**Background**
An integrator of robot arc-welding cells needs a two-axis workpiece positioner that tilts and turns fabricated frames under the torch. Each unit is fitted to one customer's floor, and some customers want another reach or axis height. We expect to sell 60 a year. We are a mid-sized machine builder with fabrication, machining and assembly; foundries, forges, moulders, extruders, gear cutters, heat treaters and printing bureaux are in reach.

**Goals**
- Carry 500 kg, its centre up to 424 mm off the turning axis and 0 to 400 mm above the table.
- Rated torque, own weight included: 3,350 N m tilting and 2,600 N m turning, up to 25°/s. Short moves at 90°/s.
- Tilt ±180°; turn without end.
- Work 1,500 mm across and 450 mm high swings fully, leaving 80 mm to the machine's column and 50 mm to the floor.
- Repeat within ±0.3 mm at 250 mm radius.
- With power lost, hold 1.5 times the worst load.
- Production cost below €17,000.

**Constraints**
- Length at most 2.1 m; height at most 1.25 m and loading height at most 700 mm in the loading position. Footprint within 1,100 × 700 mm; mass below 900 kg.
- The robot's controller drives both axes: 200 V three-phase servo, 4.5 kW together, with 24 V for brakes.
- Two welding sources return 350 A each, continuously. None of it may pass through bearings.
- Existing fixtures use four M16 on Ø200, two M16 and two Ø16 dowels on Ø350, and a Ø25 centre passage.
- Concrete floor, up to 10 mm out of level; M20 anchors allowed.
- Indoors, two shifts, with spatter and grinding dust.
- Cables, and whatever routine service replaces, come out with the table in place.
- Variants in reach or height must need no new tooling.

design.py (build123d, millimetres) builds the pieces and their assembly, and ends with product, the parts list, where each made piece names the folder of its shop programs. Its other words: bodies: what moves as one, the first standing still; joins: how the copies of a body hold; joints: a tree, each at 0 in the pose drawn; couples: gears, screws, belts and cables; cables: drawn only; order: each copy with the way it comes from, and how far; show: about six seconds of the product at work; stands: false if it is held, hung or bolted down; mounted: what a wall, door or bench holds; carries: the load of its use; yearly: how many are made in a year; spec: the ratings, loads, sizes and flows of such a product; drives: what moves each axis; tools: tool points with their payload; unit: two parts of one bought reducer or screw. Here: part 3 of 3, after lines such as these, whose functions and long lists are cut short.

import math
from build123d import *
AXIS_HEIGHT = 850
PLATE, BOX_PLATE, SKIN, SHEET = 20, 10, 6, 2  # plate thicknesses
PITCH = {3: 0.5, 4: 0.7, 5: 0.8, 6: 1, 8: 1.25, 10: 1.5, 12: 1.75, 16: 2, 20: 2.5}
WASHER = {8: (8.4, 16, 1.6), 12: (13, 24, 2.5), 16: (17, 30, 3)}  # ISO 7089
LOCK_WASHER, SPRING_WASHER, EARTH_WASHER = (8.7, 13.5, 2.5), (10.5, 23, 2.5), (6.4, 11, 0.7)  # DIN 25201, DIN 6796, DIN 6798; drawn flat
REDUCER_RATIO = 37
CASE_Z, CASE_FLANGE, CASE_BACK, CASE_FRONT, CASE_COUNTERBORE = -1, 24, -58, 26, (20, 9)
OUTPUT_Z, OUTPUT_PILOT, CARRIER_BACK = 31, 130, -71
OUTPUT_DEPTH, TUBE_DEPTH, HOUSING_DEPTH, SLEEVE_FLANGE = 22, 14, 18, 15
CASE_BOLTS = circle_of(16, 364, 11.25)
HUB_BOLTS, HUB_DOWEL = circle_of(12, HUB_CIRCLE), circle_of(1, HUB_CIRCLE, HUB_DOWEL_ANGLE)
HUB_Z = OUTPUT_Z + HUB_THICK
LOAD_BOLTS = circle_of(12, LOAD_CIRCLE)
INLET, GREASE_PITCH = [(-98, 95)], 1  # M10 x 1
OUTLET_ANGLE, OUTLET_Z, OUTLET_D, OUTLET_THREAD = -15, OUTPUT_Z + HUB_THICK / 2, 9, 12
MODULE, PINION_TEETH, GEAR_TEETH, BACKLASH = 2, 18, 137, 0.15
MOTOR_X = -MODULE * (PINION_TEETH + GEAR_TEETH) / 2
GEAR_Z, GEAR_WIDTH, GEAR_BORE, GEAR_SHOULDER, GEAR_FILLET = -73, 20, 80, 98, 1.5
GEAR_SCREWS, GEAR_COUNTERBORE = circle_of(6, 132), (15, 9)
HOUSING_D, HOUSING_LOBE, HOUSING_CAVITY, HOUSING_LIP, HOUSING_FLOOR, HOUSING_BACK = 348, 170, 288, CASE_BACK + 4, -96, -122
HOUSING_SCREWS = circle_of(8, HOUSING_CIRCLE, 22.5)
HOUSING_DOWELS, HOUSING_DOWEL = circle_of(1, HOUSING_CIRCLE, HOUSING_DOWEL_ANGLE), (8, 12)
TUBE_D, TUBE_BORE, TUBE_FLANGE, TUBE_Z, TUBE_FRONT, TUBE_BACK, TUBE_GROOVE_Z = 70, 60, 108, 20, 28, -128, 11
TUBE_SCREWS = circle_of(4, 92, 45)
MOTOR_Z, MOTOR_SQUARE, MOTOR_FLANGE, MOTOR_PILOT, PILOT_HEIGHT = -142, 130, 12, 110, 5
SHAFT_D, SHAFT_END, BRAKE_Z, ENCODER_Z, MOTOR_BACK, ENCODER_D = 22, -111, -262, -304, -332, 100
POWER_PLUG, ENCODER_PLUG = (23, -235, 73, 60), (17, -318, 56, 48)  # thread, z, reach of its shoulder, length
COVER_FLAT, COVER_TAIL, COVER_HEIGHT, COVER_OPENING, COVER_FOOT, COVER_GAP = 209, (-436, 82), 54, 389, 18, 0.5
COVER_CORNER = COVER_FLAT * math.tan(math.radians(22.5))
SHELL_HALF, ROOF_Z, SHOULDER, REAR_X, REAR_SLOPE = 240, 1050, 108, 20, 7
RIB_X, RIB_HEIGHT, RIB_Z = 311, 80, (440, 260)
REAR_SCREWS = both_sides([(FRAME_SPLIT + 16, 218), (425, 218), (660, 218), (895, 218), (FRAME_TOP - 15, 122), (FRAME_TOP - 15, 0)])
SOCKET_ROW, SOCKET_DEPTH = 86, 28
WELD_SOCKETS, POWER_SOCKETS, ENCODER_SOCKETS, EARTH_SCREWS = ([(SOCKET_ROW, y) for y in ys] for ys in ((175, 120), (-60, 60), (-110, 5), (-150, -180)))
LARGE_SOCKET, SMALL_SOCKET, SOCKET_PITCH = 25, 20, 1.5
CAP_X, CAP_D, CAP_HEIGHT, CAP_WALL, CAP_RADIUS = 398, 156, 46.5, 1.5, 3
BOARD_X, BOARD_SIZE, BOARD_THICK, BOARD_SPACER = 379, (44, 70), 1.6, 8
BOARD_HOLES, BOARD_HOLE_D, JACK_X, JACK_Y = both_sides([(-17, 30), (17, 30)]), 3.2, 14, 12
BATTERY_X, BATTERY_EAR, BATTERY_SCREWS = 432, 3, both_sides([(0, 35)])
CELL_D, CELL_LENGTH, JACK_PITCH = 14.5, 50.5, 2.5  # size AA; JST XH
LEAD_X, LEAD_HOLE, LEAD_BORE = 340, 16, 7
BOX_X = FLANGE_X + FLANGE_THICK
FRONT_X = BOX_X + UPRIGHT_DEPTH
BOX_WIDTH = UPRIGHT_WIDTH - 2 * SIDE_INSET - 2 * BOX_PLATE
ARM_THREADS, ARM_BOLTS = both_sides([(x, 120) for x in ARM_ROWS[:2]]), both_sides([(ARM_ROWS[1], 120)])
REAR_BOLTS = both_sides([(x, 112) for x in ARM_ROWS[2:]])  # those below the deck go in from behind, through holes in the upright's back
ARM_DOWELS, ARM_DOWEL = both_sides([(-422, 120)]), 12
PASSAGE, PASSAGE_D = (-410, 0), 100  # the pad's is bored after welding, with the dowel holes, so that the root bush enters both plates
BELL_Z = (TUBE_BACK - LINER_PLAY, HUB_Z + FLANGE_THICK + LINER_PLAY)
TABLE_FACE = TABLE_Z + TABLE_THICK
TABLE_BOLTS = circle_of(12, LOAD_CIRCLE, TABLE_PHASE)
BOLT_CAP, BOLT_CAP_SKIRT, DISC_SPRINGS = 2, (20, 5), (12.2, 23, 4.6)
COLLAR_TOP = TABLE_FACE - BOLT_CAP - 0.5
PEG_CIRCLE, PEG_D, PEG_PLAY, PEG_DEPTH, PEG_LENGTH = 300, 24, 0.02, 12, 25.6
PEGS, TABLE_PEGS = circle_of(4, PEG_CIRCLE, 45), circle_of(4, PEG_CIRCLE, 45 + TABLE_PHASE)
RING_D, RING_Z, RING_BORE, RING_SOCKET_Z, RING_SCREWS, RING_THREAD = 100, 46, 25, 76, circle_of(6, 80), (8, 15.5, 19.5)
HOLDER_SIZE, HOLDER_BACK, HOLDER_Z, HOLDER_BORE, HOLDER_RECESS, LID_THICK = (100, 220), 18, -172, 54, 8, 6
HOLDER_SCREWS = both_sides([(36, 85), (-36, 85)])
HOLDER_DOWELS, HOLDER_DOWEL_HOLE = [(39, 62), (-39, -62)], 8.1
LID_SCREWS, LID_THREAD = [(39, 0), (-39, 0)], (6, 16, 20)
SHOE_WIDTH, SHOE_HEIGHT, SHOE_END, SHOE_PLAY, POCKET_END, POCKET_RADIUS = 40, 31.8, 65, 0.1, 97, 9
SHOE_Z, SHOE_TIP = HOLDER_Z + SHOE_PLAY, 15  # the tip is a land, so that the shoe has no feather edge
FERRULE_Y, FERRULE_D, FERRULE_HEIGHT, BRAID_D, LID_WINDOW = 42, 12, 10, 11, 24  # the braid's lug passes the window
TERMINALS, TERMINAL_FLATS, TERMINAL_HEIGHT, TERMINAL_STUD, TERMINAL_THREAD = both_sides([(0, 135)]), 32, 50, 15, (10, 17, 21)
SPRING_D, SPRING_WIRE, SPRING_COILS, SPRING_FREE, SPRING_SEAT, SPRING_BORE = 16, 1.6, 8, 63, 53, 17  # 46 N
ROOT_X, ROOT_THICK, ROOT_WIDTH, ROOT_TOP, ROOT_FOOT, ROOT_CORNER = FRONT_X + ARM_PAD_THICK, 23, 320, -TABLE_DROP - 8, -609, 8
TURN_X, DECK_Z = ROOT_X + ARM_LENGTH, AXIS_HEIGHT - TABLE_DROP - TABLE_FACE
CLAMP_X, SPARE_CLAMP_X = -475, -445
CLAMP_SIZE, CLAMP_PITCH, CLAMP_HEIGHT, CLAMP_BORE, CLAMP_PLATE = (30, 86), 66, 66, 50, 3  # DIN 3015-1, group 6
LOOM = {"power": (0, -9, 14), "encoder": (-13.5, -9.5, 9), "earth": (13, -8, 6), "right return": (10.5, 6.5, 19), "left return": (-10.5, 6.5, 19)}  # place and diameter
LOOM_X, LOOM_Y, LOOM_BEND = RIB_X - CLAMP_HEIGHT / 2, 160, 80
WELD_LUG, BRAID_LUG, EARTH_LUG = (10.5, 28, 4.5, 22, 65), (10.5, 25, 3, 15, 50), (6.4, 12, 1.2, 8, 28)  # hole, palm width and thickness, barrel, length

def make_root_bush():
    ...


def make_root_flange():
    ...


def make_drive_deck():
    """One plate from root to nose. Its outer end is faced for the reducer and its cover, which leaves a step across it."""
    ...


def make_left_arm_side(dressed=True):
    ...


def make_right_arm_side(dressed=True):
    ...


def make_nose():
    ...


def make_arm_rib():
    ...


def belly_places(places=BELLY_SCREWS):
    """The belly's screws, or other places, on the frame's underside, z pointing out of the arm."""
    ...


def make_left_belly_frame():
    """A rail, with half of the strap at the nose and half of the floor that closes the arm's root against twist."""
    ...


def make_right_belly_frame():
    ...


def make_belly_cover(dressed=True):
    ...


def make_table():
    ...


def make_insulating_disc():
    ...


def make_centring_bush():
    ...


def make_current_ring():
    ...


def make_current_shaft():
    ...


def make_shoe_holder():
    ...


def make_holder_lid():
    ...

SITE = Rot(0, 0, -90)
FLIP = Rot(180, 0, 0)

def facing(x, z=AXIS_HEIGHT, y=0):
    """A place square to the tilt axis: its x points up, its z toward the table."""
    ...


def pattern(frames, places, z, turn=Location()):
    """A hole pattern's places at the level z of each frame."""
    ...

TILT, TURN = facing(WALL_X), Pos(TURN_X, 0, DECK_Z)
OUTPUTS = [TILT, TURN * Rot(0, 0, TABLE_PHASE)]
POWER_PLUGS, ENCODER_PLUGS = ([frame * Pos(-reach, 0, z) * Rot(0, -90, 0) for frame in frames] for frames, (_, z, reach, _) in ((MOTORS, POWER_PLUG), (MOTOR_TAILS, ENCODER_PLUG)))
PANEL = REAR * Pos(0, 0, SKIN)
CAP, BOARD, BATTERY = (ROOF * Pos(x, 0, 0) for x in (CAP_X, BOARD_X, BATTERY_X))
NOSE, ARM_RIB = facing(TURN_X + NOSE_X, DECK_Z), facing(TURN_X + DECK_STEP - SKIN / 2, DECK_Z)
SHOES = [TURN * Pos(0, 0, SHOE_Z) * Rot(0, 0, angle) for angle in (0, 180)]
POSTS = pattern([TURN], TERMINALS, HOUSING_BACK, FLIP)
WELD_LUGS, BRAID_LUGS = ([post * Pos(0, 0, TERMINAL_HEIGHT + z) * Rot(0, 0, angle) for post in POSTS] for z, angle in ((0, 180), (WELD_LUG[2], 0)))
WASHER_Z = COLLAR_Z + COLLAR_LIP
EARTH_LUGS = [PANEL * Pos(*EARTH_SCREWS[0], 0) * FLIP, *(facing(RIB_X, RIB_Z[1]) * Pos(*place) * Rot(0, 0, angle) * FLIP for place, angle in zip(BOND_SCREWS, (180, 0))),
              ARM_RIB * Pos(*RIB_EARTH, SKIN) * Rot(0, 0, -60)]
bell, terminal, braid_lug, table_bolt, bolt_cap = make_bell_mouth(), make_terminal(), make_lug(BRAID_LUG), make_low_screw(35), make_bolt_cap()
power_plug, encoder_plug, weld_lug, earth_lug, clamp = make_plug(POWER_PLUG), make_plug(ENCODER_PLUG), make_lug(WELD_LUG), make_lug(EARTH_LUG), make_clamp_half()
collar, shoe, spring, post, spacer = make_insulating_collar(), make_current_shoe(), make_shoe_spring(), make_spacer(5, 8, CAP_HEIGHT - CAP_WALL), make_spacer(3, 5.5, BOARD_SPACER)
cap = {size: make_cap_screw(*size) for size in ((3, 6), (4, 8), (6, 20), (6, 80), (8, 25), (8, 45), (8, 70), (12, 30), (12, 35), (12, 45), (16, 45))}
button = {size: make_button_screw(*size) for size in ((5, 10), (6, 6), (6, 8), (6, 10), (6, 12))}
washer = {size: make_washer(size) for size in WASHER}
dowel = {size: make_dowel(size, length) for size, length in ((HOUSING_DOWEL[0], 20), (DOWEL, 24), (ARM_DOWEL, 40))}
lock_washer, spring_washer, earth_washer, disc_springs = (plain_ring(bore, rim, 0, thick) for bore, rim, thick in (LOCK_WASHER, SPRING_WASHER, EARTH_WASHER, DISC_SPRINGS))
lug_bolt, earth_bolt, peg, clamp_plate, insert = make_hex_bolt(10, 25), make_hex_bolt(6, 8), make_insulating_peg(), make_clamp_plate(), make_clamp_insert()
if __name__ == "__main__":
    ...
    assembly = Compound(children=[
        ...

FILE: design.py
        *[TILT * Pos(0, 0, z) * turn * bell for z, turn in zip(BELL_Z, (FLIP, Location()))],  # Bell mouth
        facing(ROOT_X) * Pos(*PASSAGE) * make_root_bush(),  # Root bush-1
        facing(ROOT_X) * make_root_flange(),  # Root flange-1
        *[place * dowel[ARM_DOWEL] for place in pattern([facing(ROOT_X)], ARM_DOWELS, -20)],  # Arm dowel
        *[place * washer[16] for place in pattern([facing(ROOT_X)], ARM_BOLTS, ROOT_THICK)],  # Arm washer
        *[place * cap[16, 45] for place in pattern([facing(ROOT_X)], ARM_BOLTS, ROOT_THICK + WASHER[16][2])],  # Arm bolt
        *[place * cap[16, 45] for place in pattern([facing(FRONT_X)], REAR_BOLTS, 0, FLIP)],  # Arm bolt
        TURN * make_drive_deck(),  # Drive deck-1
        TURN * make_left_arm_side(),  # Left arm side-1
        TURN * make_right_arm_side(),  # Right arm side-1
        NOSE * make_nose(),  # Nose-1
        ARM_RIB * make_arm_rib(),  # Arm rib-1
        TURN * make_left_belly_frame(),  # Left belly frame-1
        TURN * make_right_belly_frame(),  # Right belly frame-1
        TURN * make_belly_cover(),  # Belly cover-1
        *[TURN * place * Pos(0, 0, SHEET) * button[6, 8] for place in belly_places()],  # Belly screw
        TURN * make_table(),  # Table-1
        TURN * make_insulating_disc(),  # Insulating disc-1
        TURN * make_centring_bush(),  # Centring bush-1
        *[place * peg for place in pattern([TURN], TABLE_PEGS, HUB_Z - PEG_DEPTH)],  # Insulating peg
        *[place * collar for place in pattern([TURN], TABLE_BOLTS, 0)],  # Insulating collar
        *[place * washer[12] for place in pattern([TURN], TABLE_BOLTS, WASHER_Z)],  # Table washer

        *[place * disc_springs for place in pattern([TURN], TABLE_BOLTS, WASHER_Z + WASHER[12][2])],  # Disc springs
        *[place * table_bolt for place in pattern([TURN], TABLE_BOLTS, WASHER_Z + WASHER[12][2] + DISC_SPRINGS[2])],  # Table bolt
        *[place * bolt_cap for place in pattern([TURN], TABLE_BOLTS, COLLAR_TOP)],  # Bolt cap
        TURN * make_current_ring(),  # Current ring-1
        TURN * make_current_shaft(),  # Current shaft-1
        *[place * cap[8, 25] for place in pattern([TURN], RING_SCREWS, RING_Z, FLIP)],  # Ring screw
        TURN * make_shoe_holder(),  # Shoe holder-1
        TURN * make_holder_lid(),  # Holder lid-1
        *[place * cap[6, 20] for place in pattern([TURN], LID_SCREWS, HOLDER_Z - LID_THICK, FLIP)],  # Holder lid screw
        *[place * dowel[HOUSING_DOWEL[0]] for place in pattern([TURN], HOLDER_DOWELS, HOUSING_BACK + HOUSING_DOWEL[1], FLIP)],  # Holder dowel
        *[place * washer[8] for place in pattern([TURN], HOLDER_SCREWS, HOLDER_Z - LID_THICK, FLIP)],  # Holder washer
        *[place * cap[8, 70] for place in pattern([TURN], HOLDER_SCREWS, HOLDER_Z - LID_THICK - WASHER[8][2], FLIP)],  # Holder screw
        *[place * shoe for place in SHOES],  # Current shoe
        *[place * Pos(0, SPRING_SEAT, SHOE_HEIGHT / 2) * Rot(-90, 0, 0) * spring for place in SHOES],  # Shoe spring
        *[place * terminal for place in POSTS],  # Weld terminal
        *[place * weld_lug for place in WELD_LUGS],  # Weld lug
        *[place * braid_lug for place in BRAID_LUGS],  # Braid lug
        *[place * Pos(0, 0, BRAID_LUG[2]) * spring_washer for place in BRAID_LUGS],  # Lug washer
        *[place * Pos(0, 0, BRAID_LUG[2] + SPRING_WASHER[2]) * lug_bolt for place in BRAID_LUGS],  # Lug bolt
    ])
    assembly.move(SITE)


# ---------------------------------------------------------------- the product
def site(x, y, z):
    """A point or direction of the machine, as it stands on its site."""
    return [y, -x, z]


def copies(name, count, batch=0):
    """The names of count copies of a piece: its first such batch, or a later one."""
    return [f"{name}-{batch * count + k + 1}" for k in range(count)]


def ones(*names, number=1):
    return [f"{name}-{number}" for name in names]


def made(name, material, finish):
    return {"folder": name.lower().replace(" ", "_"), "material": material, "finish": finish}


def females(size, places, z, depth):
    return [{"male": False, "d": size, "pitch": PITCH[size], "from": [x, y, z], "to": [x, y, z - depth]} for x, y in places]


def thread(male, size, pitch, start, end):
    return {"male": male, "d": size, "pitch": pitch, "from": start, "to": end}


def shank(size, pitch, length):
    return thread(True, size, pitch, [0, 0, 0], [0, 0, -length])


def plug_threads(plug):
    """The thread on a motor's receptacle, and the one in its plug."""
    size, z, reach, _ = plug
    return [thread(True, size, 1, [-reach, 0, z], [-reach - 12, 0, z])], [thread(False, size, 1, [0, 0, 0], [0, 0, 12])]


BLUE, S355, DC01, LAMINATE = "#0c4a96 paint", "structural steel S355", "steel DC01", "phenolic laminate"
REDUCER = "hollow cycloidal reducer RV-260C class, 37:1, rated 2548 Nm at 15 rpm and 3480 Nm at 5.3 rpm, 6370 Nm peak, main bearings 12740 Nm"
MOTOR, TILT_MOTOR = (f"AC servo motor 200 V {rating} 1500 rpm (4500 at most), 130 flange, sealed and keyed shaft 22 x 31, with 24 V brake 19.6 Nm and absolute encoder"
                     for rating in ("2.0 kW 12.7 Nm", "2.5 kW 16 Nm"))
BEARING = "ball bearing 6818, 90 x 115 x 13"
PEDESTAL_PLATES = ["Base plate", "Wall", "Right shell", "Left shell", "Toe plate", "Toe", "Pedestal rib", "Rear frame"]
UPRIGHT_PLATES = ["Tilt flange", "Upper back", "Lower back", "Upright side", "Upright front", "Arm pad", "Upright top", "Upright bottom"]
ARM_PLATES = ["Root flange", "Drive deck", "Left arm side", "Right arm side", "Nose", "Arm rib", "Left belly frame", "Right belly frame"]
MADE = [
    *((name, S355, BLUE) for name in [*PEDESTAL_PLATES, *UPRIGHT_PLATES, *ARM_PLATES, "Connector plate", "Output hub"]),
    *((name, DC01, BLUE) for name in ("Rear cover", "Drive cover", "Drive guard", "Oval lid", "Round cover", "Belly cover")),
    *((name, LAMINATE, "#8a5a2b plastic") for name in ("Insulating disc", "Insulating collar", "Insulating peg", "Centring bush", "Shoe holder", "Holder lid")),
    *((name, "case-hardening steel 16MnCr5", "steel") for name in ("Centre gear", "Pinion")),
    *((name, "steel C45", "blackened steel") for name in ("Motor adapter", "Guide tube")),
    *((name, "acetal (POM)", "white plastic") for name in ("Cable liner", "Bell mouth", "Root bush")),
    ("Current shaft", "copper", "copper"),
    ("Zero tab", S355, "yellow paint"),
    ("Battery cap", "aluminium 1050-H14", "#b4b2aa paint"),
    ("Battery board", "FR4", "green"),
    ("Clamp insert", "rubber EPDM", "black rubber"),
    ("Levelling pad", "mild steel S235", "zinc steel"),
    ("Gear housing", "aluminium 6061-T6", "aluminium"),
    ("Table", "steel C45", "steel"),
    ("Current ring", "brass CW617N", "nickel"),
    ("Shoe spring", "stainless steel 304", "stainless steel"),
]
STANDARD = {
    "Levelling screw": "ISO4017 M20x65", "Lock nut": "ISO4035 M20", "Lug bolt": "ISO4017 M10x25", "Earth screw": "ISO4017 M6x8", "Tab screw": "ISO10642 M5x12",
    "Rear screw": "ISO7380 M6x8", "Lid screw": "ISO7380 M6x10", "Belly screw": "ISO7380 M6x8", "Panel screw": "ISO7380 M6x12", "Blanking screw": "ISO7380 M6x6",
    "Cover screw": "ISO7380 M5x10", "Cap screw": "ISO7380 M5x10", "Board screw": "ISO4762 M3x6", "Battery screw": "ISO4762 M4x8",
    "Tube screw": "ISO4762 M6x20", "Holder lid screw": "ISO4762 M6x20", "Clamp screw": "ISO4762 M6x80", "Gear screw": "ISO4762 M8x25", "Ring screw": "ISO4762 M8x25",
    "Draw bolt": "ISO4762 M8x45", "Motor screw": "ISO4762 M8x45", "Holder screw": "ISO4762 M8x70", "Housing screw": "ISO4762 M8x70",
    "Hub bolt": "ISO4762 M12x30", "Case bolt": "ISO4762 M12x35", "Flange bolt": "ISO4762 M12x45", "Arm bolt": "ISO4762 M16x45",
    "Holder washer": "ISO7089 M8", "Table washer": "ISO7089 M12", "Arm washer": "ISO7089 M16",
    "Holder dowel": "ISO2338 8x20", "Flange dowel": "ISO2338 10x24", "Arm dowel": "ISO2338 12x40",
    "Port O-ring": "ORING 10x3", "Housing O-ring": "ORING 296x3", "Tube O-ring": "ORING 69x3", "Adapter O-ring": "ORING 51x3", "Motor O-ring": "ORING 104x3",
}
PLATED = ("Rear screw", "Lid screw", "Belly screw", "Panel screw", "Blanking screw", "Cover screw", "Cap screw")
BOUGHT = [  # piece, what is ordered, material, finish, grams, threads
    ("Reducer case", REDUCER, "steel", "blackened steel", 22000, females(8, HOUSING_SCREWS, CASE_BACK + HOUSING_DEPTH, HOUSING_DEPTH)),
    ("Reducer main bearing", REDUCER, "steel", "steel", 2500, []),
    ("Reducer oil seal", REDUCER, "rubber NBR", "black rubber", 220, []),
    ("Reducer output", REDUCER, "steel", "steel", 38000, females(12, HUB_BOLTS, OUTPUT_Z, OUTPUT_DEPTH) + females(6, TUBE_SCREWS, TUBE_Z, TUBE_DEPTH)),
    ("Reducer input", REDUCER, "steel", "steel", 2600, females(8, GEAR_SCREWS, GEAR_Z + SLEEVE_FLANGE, SLEEVE_FLANGE)),
    *(row for name, motor, stator, rotor in (("Tilt motor", TILT_MOTOR, 7600, 2900), ("Motor", MOTOR, 6200, 2300)) for row in (
        (f"{name} stator", motor, "aluminium", "black paint", stator, plug_threads(POWER_PLUG)[0]),
        (f"{name} rotor", motor, "steel", "steel", rotor, females(8, [(0, 0)], SHAFT_END, 19)),
        (f"{name} brake", motor, "steel", "black paint", 2100, []),
        (f"{name} encoder", motor, "aluminium", "dark grey plastic", 400, plug_threads(ENCODER_PLUG)[0]))),
    ("Hub dowel", "diamond locating pin, hardened and ground, head 10 x 13.5 with lands 1.6 wide, press-fit shank 6 x 10", "steel", "steel", 6.9, []),
    ("Housing dowel", "diamond locating pin, hardened and ground, head 8 x 11.5 with lands 1.6 wide, press-fit shank 6 x 10", "steel", "steel", 4.9, []),
    ("Motor key", "parallel key DIN 6885 A 6 x 6 x 18", "steel", "steel", 5, []),
    ("Lock washer", "wedge-locking washer pair DIN 25201 M8", "steel", "zinc steel", 2, []),
    ("Lug washer", "conical spring washer DIN 6796 M10", "steel", "zinc steel", 7, []),
    ("Table bolt", "low-head socket screw DIN 7984 M12x35, class 8.8", "steel", "blackened steel", 40, [shank(12, PITCH[12], 35)]),
    ("Disc springs", "three nested disc springs DIN 2093, 23 x 12.2 x 1.5, 5.0 high when free, 9 kN at 4.6", "spring steel", "blackened steel", 10.5, []),
    ("Bolt cap", "silicone cover cap for a 24 bore, flat head 28", "silicone", "black rubber", 2.4, []),
    ("Current shoe", "copper-graphite earthing brush IEC 60136, 40 x 32 x 50, 350 A, radius 24, with a 70 mm2 braid", "copper graphite", "#6b4632 paint", 290, []),
    ("Weld terminal", "stand-off insulator, 50 high, M10 stud and M10 brass insert", "PBT-GF30", "red plastic", 110,
     [shank(10, PITCH[10], TERMINAL_STUD), *females(10, [(0, 0)], TERMINAL_HEIGHT, TERMINAL_THREAD[1])]),
    ("Earth washer", "serrated lock washer DIN 6798 A M6", "steel", "zinc steel", 0.35, []),
    ("Bearing inner ring", BEARING, "steel", "steel", 130, []),
    ("Bearing outer ring", BEARING, "steel", "steel", 150, []),
    ("Lip seal", "shaft seal DIN 3760 A 70 x 85 x 8 NBR", "rubber NBR", "black rubber", 25, []),
    ("Grease nipple", "grease nipple DIN 71412 A, M10 x 1 taper", "steel", "zinc steel", 7, [shank(10, GREASE_PITCH, 5.5)]),
    ("Grease plug", "screw plug DIN 909, M10 x 1 taper", "steel", "zinc steel", 7, [shank(10, GREASE_PITCH, 8)]),
    ("Power plug", "keyed circular plug M23, 4 + 4 poles, 630 V 30 A", "brass", "nickel", 120, plug_threads(POWER_PLUG)[1]),
    ("Encoder plug", "keyed circular plug M17, 9 poles, 63 V 3 A", "brass", "nickel", 55, plug_threads(ENCODER_PLUG)[1]),
    ("Power socket", "keyed panel socket M23, 4 + 4 poles, 630 V 30 A, M25 mounting thread", "brass", "nickel", 90, [shank(LARGE_SOCKET, SOCKET_PITCH, 10)]),
    ("Encoder socket", "keyed panel socket M17, 9 poles, 63 V 3 A, M20 mounting thread", "brass", "nickel", 50, [shank(SMALL_SOCKET, SOCKET_PITCH, 10)]),
    ("Weld socket", "insulated welding panel socket EN 60974-12, 13 mm pin, 500 A, M25 mounting thread", "brass", "black plastic", 130, [shank(LARGE_SOCKET, SOCKET_PITCH, 10)]),
    ("Weld lug", "tube cable lug 120 mm2 M10", "copper", "tin", 80, []),
    ("Braid lug", "pressed lug 70 mm2 M10, as it comes on the brush's braid", "copper", "tin", 26, []),
    ("Earth lug", "tube cable lug 10 mm2 M6", "copper", "tin", 6, []),
    ("Clamp half", "half of a pipe clamp DIN 3015-1, group 6, 50 bore", "PP", "dark green plastic", 45, []),
    ("Clamp plate", "cover plate DIN 3015-1, group 6", "steel", "zinc steel", 58, []),
    ("Battery", "lithium battery pack 3.6 V, two ER14505 primary cells in a sleeve, with protection diodes, leads and plug", "PP", "purple plastic", 42, []),
    ("Battery clip", "screw-on clip for a pack of two AA cells", "PP", "black plastic", 10, []),
    ("Grommet", "cable grommet 7 x 16 for a 6 mm wall", "rubber EPDM", "black rubber", 2, []),
    ("Cap post", "hexagon spacer M5 x 45, male and female", "steel", "zinc steel", 18, [shank(5, PITCH[5], SKIN), *females(5, [(0, 0)], CAP_HEIGHT - CAP_WALL, 12.5)]),
    ("Board spacer", "hexagon spacer M3 x 8, male and female", "brass", "nickel", 2, [shank(3, PITCH[3], SKIN), *females(3, [(0, 0)], BOARD_SPACER, 6)]),
]

# What one drive has of each piece, by what it moves with
CASE_SIDE = {"Reducer case": 1, "Reducer main bearing": 2, "Reducer oil seal": 1, "Case bolt": len(CASE_BOLTS), "Gear housing": 1, "Bearing outer ring": 1,
             "Lip seal": 1, "Housing O-ring": 1, "Housing dowel": 1, "Housing screw": 8, "Grease nipple": 1, "Motor adapter": 1, "Adapter O-ring": 1, "Motor O-ring": 1,
             "Motor stator": 1, "Motor brake": 1, "Motor encoder": 1, "Motor screw": 4, "Power plug": 1, "Encoder plug": 1, "Drive cover": 1, "Drive guard": 1, "Cover screw": 6}
OUTPUT_SIDE = {"Reducer output": 1, "Guide tube": 1, "Tube O-ring": 1, "Tube screw": 4, "Output hub": 1, "Port O-ring": 1, "Grease plug": 1, "Hub dowel": 1, "Hub bolt": 12}
GEAR_SIDE = {"Reducer input": 1, "Centre gear": 1, "Gear screw": 6, "Bearing inner ring": 1}
ROTOR_SIDE = {"Motor rotor": 1, "Motor key": 1, "Pinion": 1, "Lock washer": 1, "Draw bolt": 1}
IN_A_DRIVE = CASE_SIDE | OUTPUT_SIDE | GEAR_SIDE | ROTOR_SIDE
OWN_MOTOR = {f"Motor {part}": (f"Tilt motor {part}-1", f"Motor {part}-1") for part in ("stator", "rotor", "brake", "encoder")}
TABLE_FIXINGS = ("Insulating collar", "Table washer", "Disc springs", "Table bolt", "Bolt cap")
HUB_PINS = [["Flange dowel-1"], copies("Insulating peg", 4)]  # what each hub has pressed into its load side
EARTH_POINT = ("Earth lug", "Earth washer", "Earth screw")
AXES = [("tilt", "pedestal", "arm", TILT), ("rotation", "arm", "table", TURN)]
FORE, AFT, UP, DOWN, LEFT, RIGHT = (1, 0, 0), (-1, 0, 0), (0, 0, 1), (0, 0, -1), (0, -1, 0), (0, 1, 0)


def of_drive(k, *names):
    return [copy for name in names for copy in ([OWN_MOTOR[name][k]] if name in OWN_MOTOR else copies(name, IN_A_DRIVE[name], k))]


def point(frame, x=0, y=0, z=0):
    return (frame * Pos(x, y, z)).position


def heading(frame, x=0, y=0, z=1):
    return point(frame, x, y, z) - point(frame)


def put(names, way=None, travel=60, *further):
    """A step of the order. With further ways and travels, the pieces come round corners."""
    step = {"put": [names] if isinstance(names, str) else names}
    if further:
        moves = [(way, travel), *zip(further[::2], further[1::2])]
        return step | {"path": [site(*Vector(way) * travel) for way, travel in moves]}
    return step if way is None else step | {"from": site(*way), "travel": travel}


def flange_bolts(test):
    return [copy for copy, (_, y) in zip(copies("Flange bolt", 12), LOAD_BOLTS) if test(y)]


def drive_steps(k):
    """One drive: reducer, tube and hub from outside; gear, housing and motor from inside. Hub and housing get their pins on the bench, under the press."""
    axis, frame = AXES[k][0], AXES[k][3]
    out, back, tail = heading(frame), heading(frame, z=-1), heading(frame, -1, 0, 0)
    its = lambda *names: of_drive(k, *names)
    return [
        {"group": f"{axis} reducer", "steps": [
            put(its("Reducer case", "Reducer main bearing", "Reducer oil seal", "Reducer output", "Reducer input")), put(its("Tube O-ring"), out),
            put(its("Guide tube"), out, 180), put(its("Tube screw"), out)]},
        put(f"@{axis} reducer", out, 160), put(its("Case bolt"), out),
        {"group": f"{axis} hub", "steps": [
            put(its("Output hub")), put(HUB_PINS[k], out), put(its("Hub dowel"), back), put(its("Port O-ring"), back),
            put(its("Grease plug"), heading(OUTPUTS[k] * Rot(0, 0, OUTLET_ANGLE), 1, 0, 0))]},
        put(f"@{axis} hub", out), put(its("Hub bolt"), out),
        {"group": f"{axis} gear", "steps": [put(its("Centre gear")), put(its("Bearing inner ring", "Bearing outer ring"), back, 30)]},
        put(f"@{axis} gear", back, 400), put(its("Gear screw"), back),
        {"group": f"{axis} housing", "steps": [put(its("Gear housing")), put(its("Housing dowel", "Housing O-ring"), out), put(its("Grease nipple") + copies("Holder dowel", 2 * k), back)]},
        put(f"@{axis} housing", back, 80, tail, 40, back, 400), put(its("Housing screw"), back, 90), put(its("Lip seal"), back),
        {"group": f"{axis} motor", "steps": [
            put(its("Motor stator", "Motor rotor", "Motor brake", "Motor encoder")), put(its("Motor key"), tail, 30), put(its("Pinion"), out), put(its("Lock washer"), out), put(its("Draw bolt"), out),
            put(its("Motor O-ring"), out, 80), put(its("Motor adapter"), out, 80), put(its("Adapter O-ring"), out)]},
        put(f"@{axis} motor", back, 400), put(its("Motor screw"), back), put(its("Power plug", "Encoder plug"), tail, 20),
    ]


def cover_steps(k):
    """The two halves slide in sideways, square to their parting."""
    frame, screws = AXES[k][3], of_drive(k, "Cover screw")
    fore = heading(frame, COVER_FLAT, -COVER_CORNER, 0).normalized()
    return [put(of_drive(k, "Drive cover"), heading(frame), 2, -fore, (150, 220)[k], heading(frame), 80), put(of_drive(k, "Drive guard"), fore, 240),
            put(screws[:3], heading(frame), 20, heading(frame, 0, 1, 0), 200), put(screws[3:], heading(frame), 20, heading(frame, 0, -1, 0), 200)]


def clamp_steps(k, *way):
    lower, upper = copies("Clamp half", 2, k)
    return [put(names, *way) for names in (lower, f"Clamp insert-{k + 1}", upper, f"Clamp plate-{k + 1}", copies("Clamp screw", 2, k))]


def station(body, place, way):
    return [body, site(*place), site(*Vector(way).normalized())]


def bend(body, corner, before, after, side):
    """The loom's start, middle and end round a square corner: its body, place, way and side at each."""
    before, after = Vector(before), Vector(after)
    centre, about = Vector(corner) + (after - before) * LOOM_BEND, Axis((0, 0, 0), before.cross(after))
    return [(body, centre - after.rotate(about, angle) * LOOM_BEND, before.rotate(about, angle), Vector(side).rotate(about, angle)) for angle in (0, 45, 90)]


def loom(name):
    """One cable's way in the loom: up through the pedestal's clamp, through the guide tube, down the upright, and through the arm's clamp."""
    across, over, _ = LOOM[name]
    drop, level, clamped = BOX_X + LOOM_BEND, AXIS_HEIGHT + PASSAGE[0], DECK_Z - PLATE - CLAMP_HEIGHT / 2
    spine = [("pedestal", (LOOM_X, LOOM_Y, RIB_Z[0] + z), UP, FORE) for z in (-30, 30)]
    spine += bend("pedestal", (LOOM_X, LOOM_Y, AXIS_HEIGHT), UP, LEFT, FORE) + bend("pedestal", (LOOM_X, 0, AXIS_HEIGHT), LEFT, FORE, FORE)[1:]
    spine += bend("arm", (drop, 0, AXIS_HEIGHT), FORE, DOWN, RIGHT) + bend("arm", (drop, 0, level), DOWN, FORE, RIGHT)
    spine += [("arm", (x, 0, z), FORE, RIGHT) for x, z in ((ROOT_X + 60, level), (TURN_X + CLAMP_X - 50, clamped), (TURN_X + CLAMP_X + 20, clamped))]
    return [station(body, Vector(place) + Vector(side) * across + Vector(way).cross(Vector(side)) * over, way) for body, place, way, side in spine]


def from_socket(place):
    """A cable leaves the back of a socket."""
    return [station("pedestal", point(PANEL, *place, SKIN - SOCKET_DEPTH), heading(PANEL, z=-1))]


def into_plug(body, frame, plug):
    return [station(body, point(frame, z=plug[3]), heading(frame, z=-1))]


def at_lug(body, frame, lug, way=-1):
    return [station(body, point(frame, lug[4], 0, lug[3] / 2), heading(frame, way, 0, 0))]


def rising(x, y, z):
    return [station("pedestal", (x, y, z), UP)]


def in_arm(x, y, z, way):
    return [station("arm", point(TURN, x, y, z), way)]


def braid(side, lug):
    """From a shoe's ferrule, in a free loop, to its terminal."""
    y = FERRULE_Y * side
    return in_arm(0, y, SHOE_Z - FERRULE_HEIGHT, DOWN) + in_arm(45, y, -226, FORE) + in_arm(106, 90 * side, -205, (0, 5 * side, 2)) + at_lug("arm", lug, BRAID_LUG)


def battery_lead(side, socket):
    """From the board, through the grommet and down the pedestal, to an encoder socket."""
    y = 2 * side
    return [station("pedestal", point(BOARD, -JACK_X, JACK_Y * side, BOARD_SPACER + BOARD_THICK), UP), station("pedestal", (LEAD_X + 12.5, 7 * side, ROOF_Z + 24), (-5, -2 * side, 0)),
            station("pedestal", (LEAD_X, y, ROOF_Z + 12), DOWN), station("pedestal", (LEAD_X, y, ROOF_Z - 20), DOWN), station("pedestal", (250, y - 110, 880), DOWN),
            station("pedestal", (140, y - 110, 300), DOWN), station("pedestal", point(PANEL, socket[0] + 6, socket[1], SKIN - SOCKET_DEPTH), heading(PANEL))]


def cell_lead(side):
    """From one pole of the battery to its pin of the board's jack."""
    y = JACK_Y + side * JACK_PITCH / 2
    return [station("pedestal", point(BATTERY, -CELL_D / 2, side * (CELL_LENGTH / 2 - 4), BATTERY_EAR + CELL_D), UP), station("pedestal", point(BOARD, 28, y, 34), AFT),
            station("pedestal", point(BOARD, JACK_X, y, BOARD_SPACER + BOARD_THICK), DOWN)]


def cable(diameter, finish, *parts):
    return {"d": diameter, "finish": finish, "through": [stop for part in parts for stop in part]}


REARWARD = heading(PANEL)
RATED = {"tilt": 3350, "rotation": 2600}
WORK = site(*point(TURN, 424, 0, TABLE_FACE))  # the work's centre of gravity at its worst: the rated offset turned outward, and as low as the table's face
product = {
    "name": "Two-axis L-arm welding positioner, 500 kg",
    "yearly": 60,
    "pieces": {
        **{name: made(name, material, finish) for name, material, finish in MADE},
        **{name: {"bought": what} | ({"finish": "zinc steel"} if name in PLATED else {}) for name, what in STANDARD.items()},
        **{name: {"bought": what, "material": material, "finish": finish, "grams": grams, "threads": threads} for name, what, material, finish, grams, threads in BOUGHT},
    },
    "bodies": {
        "pedestal": ["Base plate-1"],
        "arm": [*ones(*UPRIGHT_PLATES, *ARM_PLATES, "Flange dowel", "Oval lid", "Round cover", "Belly cover", "Cable liner", "Root bush", "Shoe holder", "Holder lid"), *of_drive(0, *OUTPUT_SIDE), *of_drive(1, *CASE_SIDE),
                *ones("Upright side", "Clamp insert", "Clamp plate", number=2), *ones(*EARTH_POINT, number=4), *copies("Clamp half", 2, 1), *copies("Clamp screw", 2, 1), *copies("Blanking screw", 2, 1),
                *copies("Flange bolt", 12), *copies("Lid screw", 8), *copies("Arm bolt", 8),
                *copies("Belly screw", 14), *copies("Holder washer", 4), *copies("Holder screw", 4),
                *(copy for name in ("Arm dowel", "Arm washer", "Bell mouth", "Holder dowel", "Holder lid screw", "Current shoe", "Shoe spring", "Weld terminal", "Weld lug", "Braid lug", "Lug washer", "Lug bolt")
                  for copy in copies(name, 2))],
        "table": [*ones("Table", "Insulating disc", "Centring bush", "Current ring", "Current shaft"), *of_drive(1, *OUTPUT_SIDE), *copies("Ring screw", 6),
                  *copies("Insulating peg", 4), *(copy for name in TABLE_FIXINGS for copy in copies(name, 12))],
        **{f"{axis[0]} gear": of_drive(k, *GEAR_SIDE) for k, axis in enumerate(AXES)},
        **{f"{axis[0]} rotor": of_drive(k, *ROTOR_SIDE) for k, axis in enumerate(AXES)},
    },
    "joins": [
        # MAG fillet and butt welds. Each weldment is stress-relieved at 600 C, and then machined from outside. The beads are not drawn
        *([first, second, "weld"] for first, others in {
            "Base plate-1": ones("Wall", "Right shell", "Left shell", "Toe plate", "Toe", "Rear frame"),
            "Wall-1": ones("Right shell", "Left shell", "Toe plate"),
            "Right shell-1": [*ones("Left shell", "Rear frame"), *copies("Pedestal rib", 2)],
            "Left shell-1": ["Rear frame-1", *copies("Pedestal rib", 2)],
            "Toe plate-1": ["Toe-1"],
            "Tilt flange-1": ones("Upper back", "Lower back"),
            **{side: ones(*(name for name in UPRIGHT_PLATES if name != "Upright side")) for side in copies("Upright side", 2)},
            "Upright front-1": ones("Arm pad", "Upright top"),
            "Upright bottom-1": ones("Arm pad", "Lower back"),
            "Upper back-1": ["Upright top-1"],
            "Drive deck-1": ones("Root flange", "Nose", "Arm rib"),
            **{f"{hand} arm side-1": ones("Root flange", "Drive deck", "Nose", "Arm rib", f"{hand} belly frame") for hand in ("Left", "Right")},
            **{plate: ones("Left belly frame", "Right belly frame") for plate in ones("Root flange", "Arm rib")},
            "Left belly frame-1": ones("Right belly frame", "Nose"),
            "Right belly frame-1": ["Nose-1"],
        }.items() for second in others),
        ["Current shaft-1", "Current ring-1", "solder"],  # silver solder, by torch
        *([*of_drive(k, *pair), "press"] for k in (0, 1)
          for pair in (("Bearing inner ring", "Centre gear"), ("Lip seal", "Gear housing"), ("Housing dowel", "Gear housing"), ("Hub dowel", "Output hub"))),
        *([dowel, "Gear housing-2", "press"] for dowel in copies("Holder dowel", 2)),
        *([peg, "Output hub-2", "press"] for peg in copies("Insulating peg", 4)),
        *([cap, cup, "press"] for cap, cup in zip(copies("Bolt cap", 12), copies("Insulating collar", 12))),
        *([bell, "Cable liner-1", "press"] for bell in copies("Bell mouth", 2)),
        *([pad, screw, "rests"] for pad, screw in zip(copies("Levelling pad", 6), copies("Levelling screw", 6))),  # each pad lies on the floor, and its screw rests in it
        ["Battery-1", "Battery clip-1", "clamp"],
        ["Flange dowel-1", "Output hub-1", "press"],
        *([dowel, "Arm pad-1", "press"] for dowel in copies("Arm dowel", 2)),
    ],
    "joints": [
        {"name": "tilt", "type": "hinge", "on": "pedestal", "moves": "arm", "at": site(*point(TILT)), "axis": site(*FORE), "range": [-180, 180]},
        {"name": "rotation", "type": "hinge", "on": "arm", "moves": "table", "at": site(*point(TURN)), "axis": site(*UP)},
        *({"name": f"{name} {part}", "type": "hinge", "on": on, "moves": f"{name} {part}", "at": site(*point(frame, x, 0, z)), "axis": site(*heading(frame))}
          for name, on, _, frame in AXES for part, x, z in (("gear", 0, GEAR_Z), ("rotor", MOTOR_X, MOTOR_Z))),
    ],
    "couples": [couple for k, (name, *_) in enumerate(AXES) for couple in (
        {"follows": f"{name} gear", "drive": name, "ratio": REDUCER_RATIO, "between": of_drive(k, "Reducer input", "Reducer output"), "unit": True},
        {"follows": f"{name} rotor", "drive": f"{name} gear", "ratio": -GEAR_TEETH / PINION_TEETH, "between": of_drive(k, "Pinion", "Centre gear")})],
    # The stages give 281.6:1 at 75% efficiency, so the motors' 16 and 12.7 Nm give 3,379 and 2,682 Nm. The work's worst place asks 3,170 Nm of the tilt and 2,080 of the table.
    # Rated torque holds up to the rated speed of 32 degrees a second (1,500 rpm), at which the work is welded; 90 (4,224 rpm) is for short moves between seams.
    # The controller limits the peak to 4,900 Nm
    "drives": [{"joint": name, "by": of_drive(k, "Motor stator", "Motor rotor"), "rated": RATED[name], "peak": 4900, "speed": 90, "brake": True} for k, (name, *_) in enumerate(AXES)],
    "tools": [{"on": "Table-1", "at": WORK, "payload_kg": 500}],
    "carries": [{"on": ["Table-1"], "newtons": 4905}],
    # Rails, all from the robot controller's cabinet, which holds their fuses, and whose two-channel stop cuts the amplifiers and drops the brakes:
    #   200 V three-phase, 17.5 A (tilt) and 14 A rated, 30 A peak a motor, from one servo amplifier each: power socket 1 to the tilt motor, 2 to the rotation motor, 4 x 2.5 mm2
    #   24 V, 0.5 A a brake, from each amplifier's brake output: one pair in the same two cables
    #   5 V, 0.2 A an encoder, with its serial pair, from each amplifier's encoder input: encoder sockets 1 and 2
    #   3.6 V, 0.1 mA an encoder, from the battery through the fuses and diodes of the battery board: one two-core lead to each encoder socket
    #   weld return, 2 x 350 A: table, current ring, current shaft, two shoes, their braids, two fixed terminals, 2 x 120 mm2 of extra-flexible welding cable H01N2-E, weld sockets
    #   protective earth: outer earth screw on the connector plate, a 10 mm2 bond from the plate to the pedestal's rib and one from the rib to the arm; each motor by its cable's fourth core
    # A cable of several cores is drawn as one, and ends at the back of its plug or socket
    "cables": [
        cable(LOOM["power"][2], "orange rubber", from_socket(POWER_SOCKETS[0]), rising(215, -40, 300), into_plug("pedestal", POWER_PLUGS[0], POWER_PLUG)),
        cable(LOOM["encoder"][2], "green rubber", from_socket(ENCODER_SOCKETS[0]), rising(165, -80, 280), into_plug("pedestal", ENCODER_PLUGS[0], ENCODER_PLUG)),
        cable(LOOM["power"][2], "orange rubber", from_socket(POWER_SOCKETS[1]), rising(240, 105, 290), loom("power"), in_arm(-385, 0, -145, DOWN), into_plug("arm", POWER_PLUGS[1], POWER_PLUG)),
        cable(LOOM["encoder"][2], "green rubber", from_socket(ENCODER_SOCKETS[1]), rising(205, 70, 260), loom("encoder"),
              in_arm(-405, -25, -125, DOWN), in_arm(-405, -25, -230, DOWN), into_plug("arm", ENCODER_PLUGS[1], ENCODER_PLUG)),
        *(cable(LOOM[name][2], "black rubber", from_socket(socket), rising(LOOM_X - 15 + 9 * side, 170 + 10 * side, 300), loom(name), in_arm(-330, 85 * side, -110, (1.5, side, -1)),
                in_arm(-190, TERMINALS[0][1] * side, -181, FORE), at_lug("arm", lug, WELD_LUG))
          for name, side, socket, lug in zip(("right return", "left return"), (1, -1), WELD_SOCKETS, WELD_LUGS)),
        *(cable(BRAID_D, "copper", braid(side, lug)) for side, lug in zip((1, -1), BRAID_LUGS)),
        cable(LOOM["earth"][2], "yellow rubber", at_lug("pedestal", EARTH_LUGS[0], EARTH_LUG, 1), [station("pedestal", (110, -150, 220), FORE), station("pedestal", (245, -125, 165), FORE)],
              at_lug("pedestal", EARTH_LUGS[1], EARTH_LUG)),
        cable(LOOM["earth"][2], "yellow rubber", at_lug("pedestal", EARTH_LUGS[2], EARTH_LUG, 1), loom("earth"),
              in_arm(-420, 30, -105, DOWN), in_arm(-470, 60, -215, (-1, 0, -2)), at_lug("arm", EARTH_LUGS[3], EARTH_LUG)),
        *(cable(3, "red rubber", battery_lead(side, socket)) for side, socket in zip((-1, 1), ENCODER_SOCKETS)),
        *(cable(1.3, colour, cell_lead(side)) for side, colour in ((1, "red rubber"), (-1, "black rubber"))),
    ],
    # The screws of drives and links are class 10.9 and go in with thread locker. Those that bear on laminate are tightened lightly: table bolts to 21 Nm, holder screws to 8 Nm.
    # Each drive is greased at zero, before its covers go on: in at the housing's nipple, until it comes out at the hub's rim, whose plug is out.
    # 15% of the fill is drawn off again through the nipple's hole before the plug goes in, which leaves air for the warm grease to swell into.
    # The arm is bolted to the upright on the bench; on the machine, its rear bolts are reached over the roof, with the arm tilted upright.
    "order": [
        put("Base plate-1"), put("Wall-1", UP),
        put("Toe plate-1", UP), put("Toe-1", UP), put("Right shell-1", RIGHT), put(copies("Pedestal rib", 2), LEFT), put("Left shell-1", LEFT), put("Rear frame-1", AFT, 200),
        *({"group": f"leveller {k}", "steps": [put(f"Levelling screw-{k}"), put(f"Lock nut-{k}", DOWN, 70)]} for k in range(1, 7)),
        *(put(f"@leveller {k}", UP, 90) for k in range(1, 7)), put(copies("Levelling pad", 6), DOWN, 20),
        *drive_steps(0), *cover_steps(0),
        {"group": "upright", "steps": [
            put("Tilt flange-1"), put(ones("Upper back", "Lower back"), FORE), put(copies("Upright side", 2), FORE), put(ones("Upright top", "Upright bottom"), FORE, 160),
            put("Arm pad-1", FORE), put("Upright front-1", FORE), put(copies("Arm dowel", 2), FORE)]},
        {"group": "arm", "steps": [
            put("Drive deck-1"), put("Root flange-1", AFT), put("Arm rib-1", DOWN), put("Left arm side-1", LEFT), put("Right arm side-1", RIGHT),
            put("Nose-1", FORE), put("Left belly frame-1", DOWN, 120), put("Right belly frame-1", DOWN, 120), *drive_steps(1)]},
        {"group": "swing", "steps": [
            put("@upright"), put("Root bush-1", FORE), put("@arm", FORE, 100), put(copies("Arm washer", 2), FORE), put(copies("Arm bolt", 2), FORE), put(copies("Arm bolt", 8)[2:], AFT, 220)]},
        put("@swing", FORE, 100), put(flange_bolts(lambda y: abs(y) < BOX_WIDTH / 2), FORE, 220),
        put(flange_bolts(lambda y: y > BOX_WIDTH / 2), FORE, 60, LEFT, 100), put(flange_bolts(lambda y: y < -BOX_WIDTH / 2), FORE, 60, RIGHT, 100),
        {"group": "liner", "steps": [put("Cable liner-1"), put("Bell mouth-2", FORE)]}, put("@liner", FORE, 400), put("Bell mouth-1", AFT, 300),
        put("Centring bush-1", UP), put("Insulating disc-1", UP),
        {"group": "collector", "steps": [put("Current ring-1"), put("Current shaft-1", DOWN), put("Table-1", UP), put(copies("Ring screw", 6), DOWN)]},
        put("@collector", UP, 300), *(put(copies(name, 12), UP) for name in TABLE_FIXINGS), *cover_steps(1),
        *({"group": f"shoe {k}", "steps": [put(f"Current shoe-{k}"), put(f"Shoe spring-{k}", way)]} for k, way in ((1, RIGHT), (2, LEFT))),
        {"group": "shoes", "steps": [put("Shoe holder-1"), put("@shoe 1", DOWN), put("@shoe 2", DOWN), put("Holder lid-1", DOWN), put(copies("Holder lid screw", 2), DOWN)]},
        put("@shoes", DOWN, 260), put(copies("Holder washer", 4), DOWN), put(copies("Holder screw", 4), DOWN, 90),
        *(put(copies(name, 2), DOWN) for name in ("Weld terminal", "Weld lug", "Braid lug", "Lug washer", "Lug bolt")),
        *clamp_steps(1, DOWN, 90, FORE, 60, DOWN, 300), *(put(copy, FORE, 60, DOWN, 120) for copy in ones(*EARTH_POINT, number=4)),
        *clamp_steps(0, AFT, 90), *(put(ones(name, number=2) + ones(name, number=3), AFT, 100, UP, 100, AFT, 260) for name in EARTH_POINT),
        *(put(copies(name, count), AFT, 100, UP, 100, AFT, 260) for name, count in (("Zero tab", 2), ("Tab screw", 4))),
        {"group": "panel", "steps": [
            put("Connector plate-1"), put([*copies("Weld socket", 2), *copies("Power socket", 2), *copies("Encoder socket", 2), "Earth washer-5"], REARWARD), put("Earth screw-5", REARWARD),
            *(put(copy, -REARWARD) for copy in ones(*EARTH_POINT))]},
        put("@panel", REARWARD), put(copies("Panel screw", 4), REARWARD),
        put(["Grommet-1", "Battery clip-1", *copies("Board spacer", 4), *copies("Cap post", 2), *copies("Blanking screw", 2)], UP), put("Battery board-1", UP),
        put(copies("Board screw", 4) + copies("Battery screw", 2), UP), put("Battery-1", UP), put("Battery cap-1", UP), put(copies("Cap screw", 2), UP),
        put("Rear cover-1", REARWARD), put(copies("Rear screw", len(REAR_SCREWS)), REARWARD),
        put("Oval lid-1", UP), put(copies("Lid screw", 4), UP), put("Round cover-1", FORE), put(copies("Lid screw", 4, 1) + copies("Blanking screw", 2, 1), FORE),
        put("Belly cover-1", DOWN), *(put(copy, heading(place), 20) for copy, place in zip(copies("Belly screw", 14), belly_places())),
    ],
    "show": [{"move": {"tilt": 90, "rotation": 90}, "seconds": 1.6}, {"move": {"tilt": -90, "rotation": 270}, "seconds": 3.2}, {"move": {"tilt": 0, "rotation": 360}, "seconds": 1.6}],
    "stands": False,
    "mounted": ["Base plate-1"],  # six M20 anchors draw the base down onto its levelling screws; they belong to the floor and are not drawn
    "spec": {"grams": 785000, "size": [1849, None, 1102.5], "volts": 200, "watts": 4500,
             "loads": [*({"joint": name, "newton_metres": torque} for name, torque in RATED.items()), {"on": "Table-1", "newtons": 4905, "way": site(*DOWN), "at": WORK}]},
}
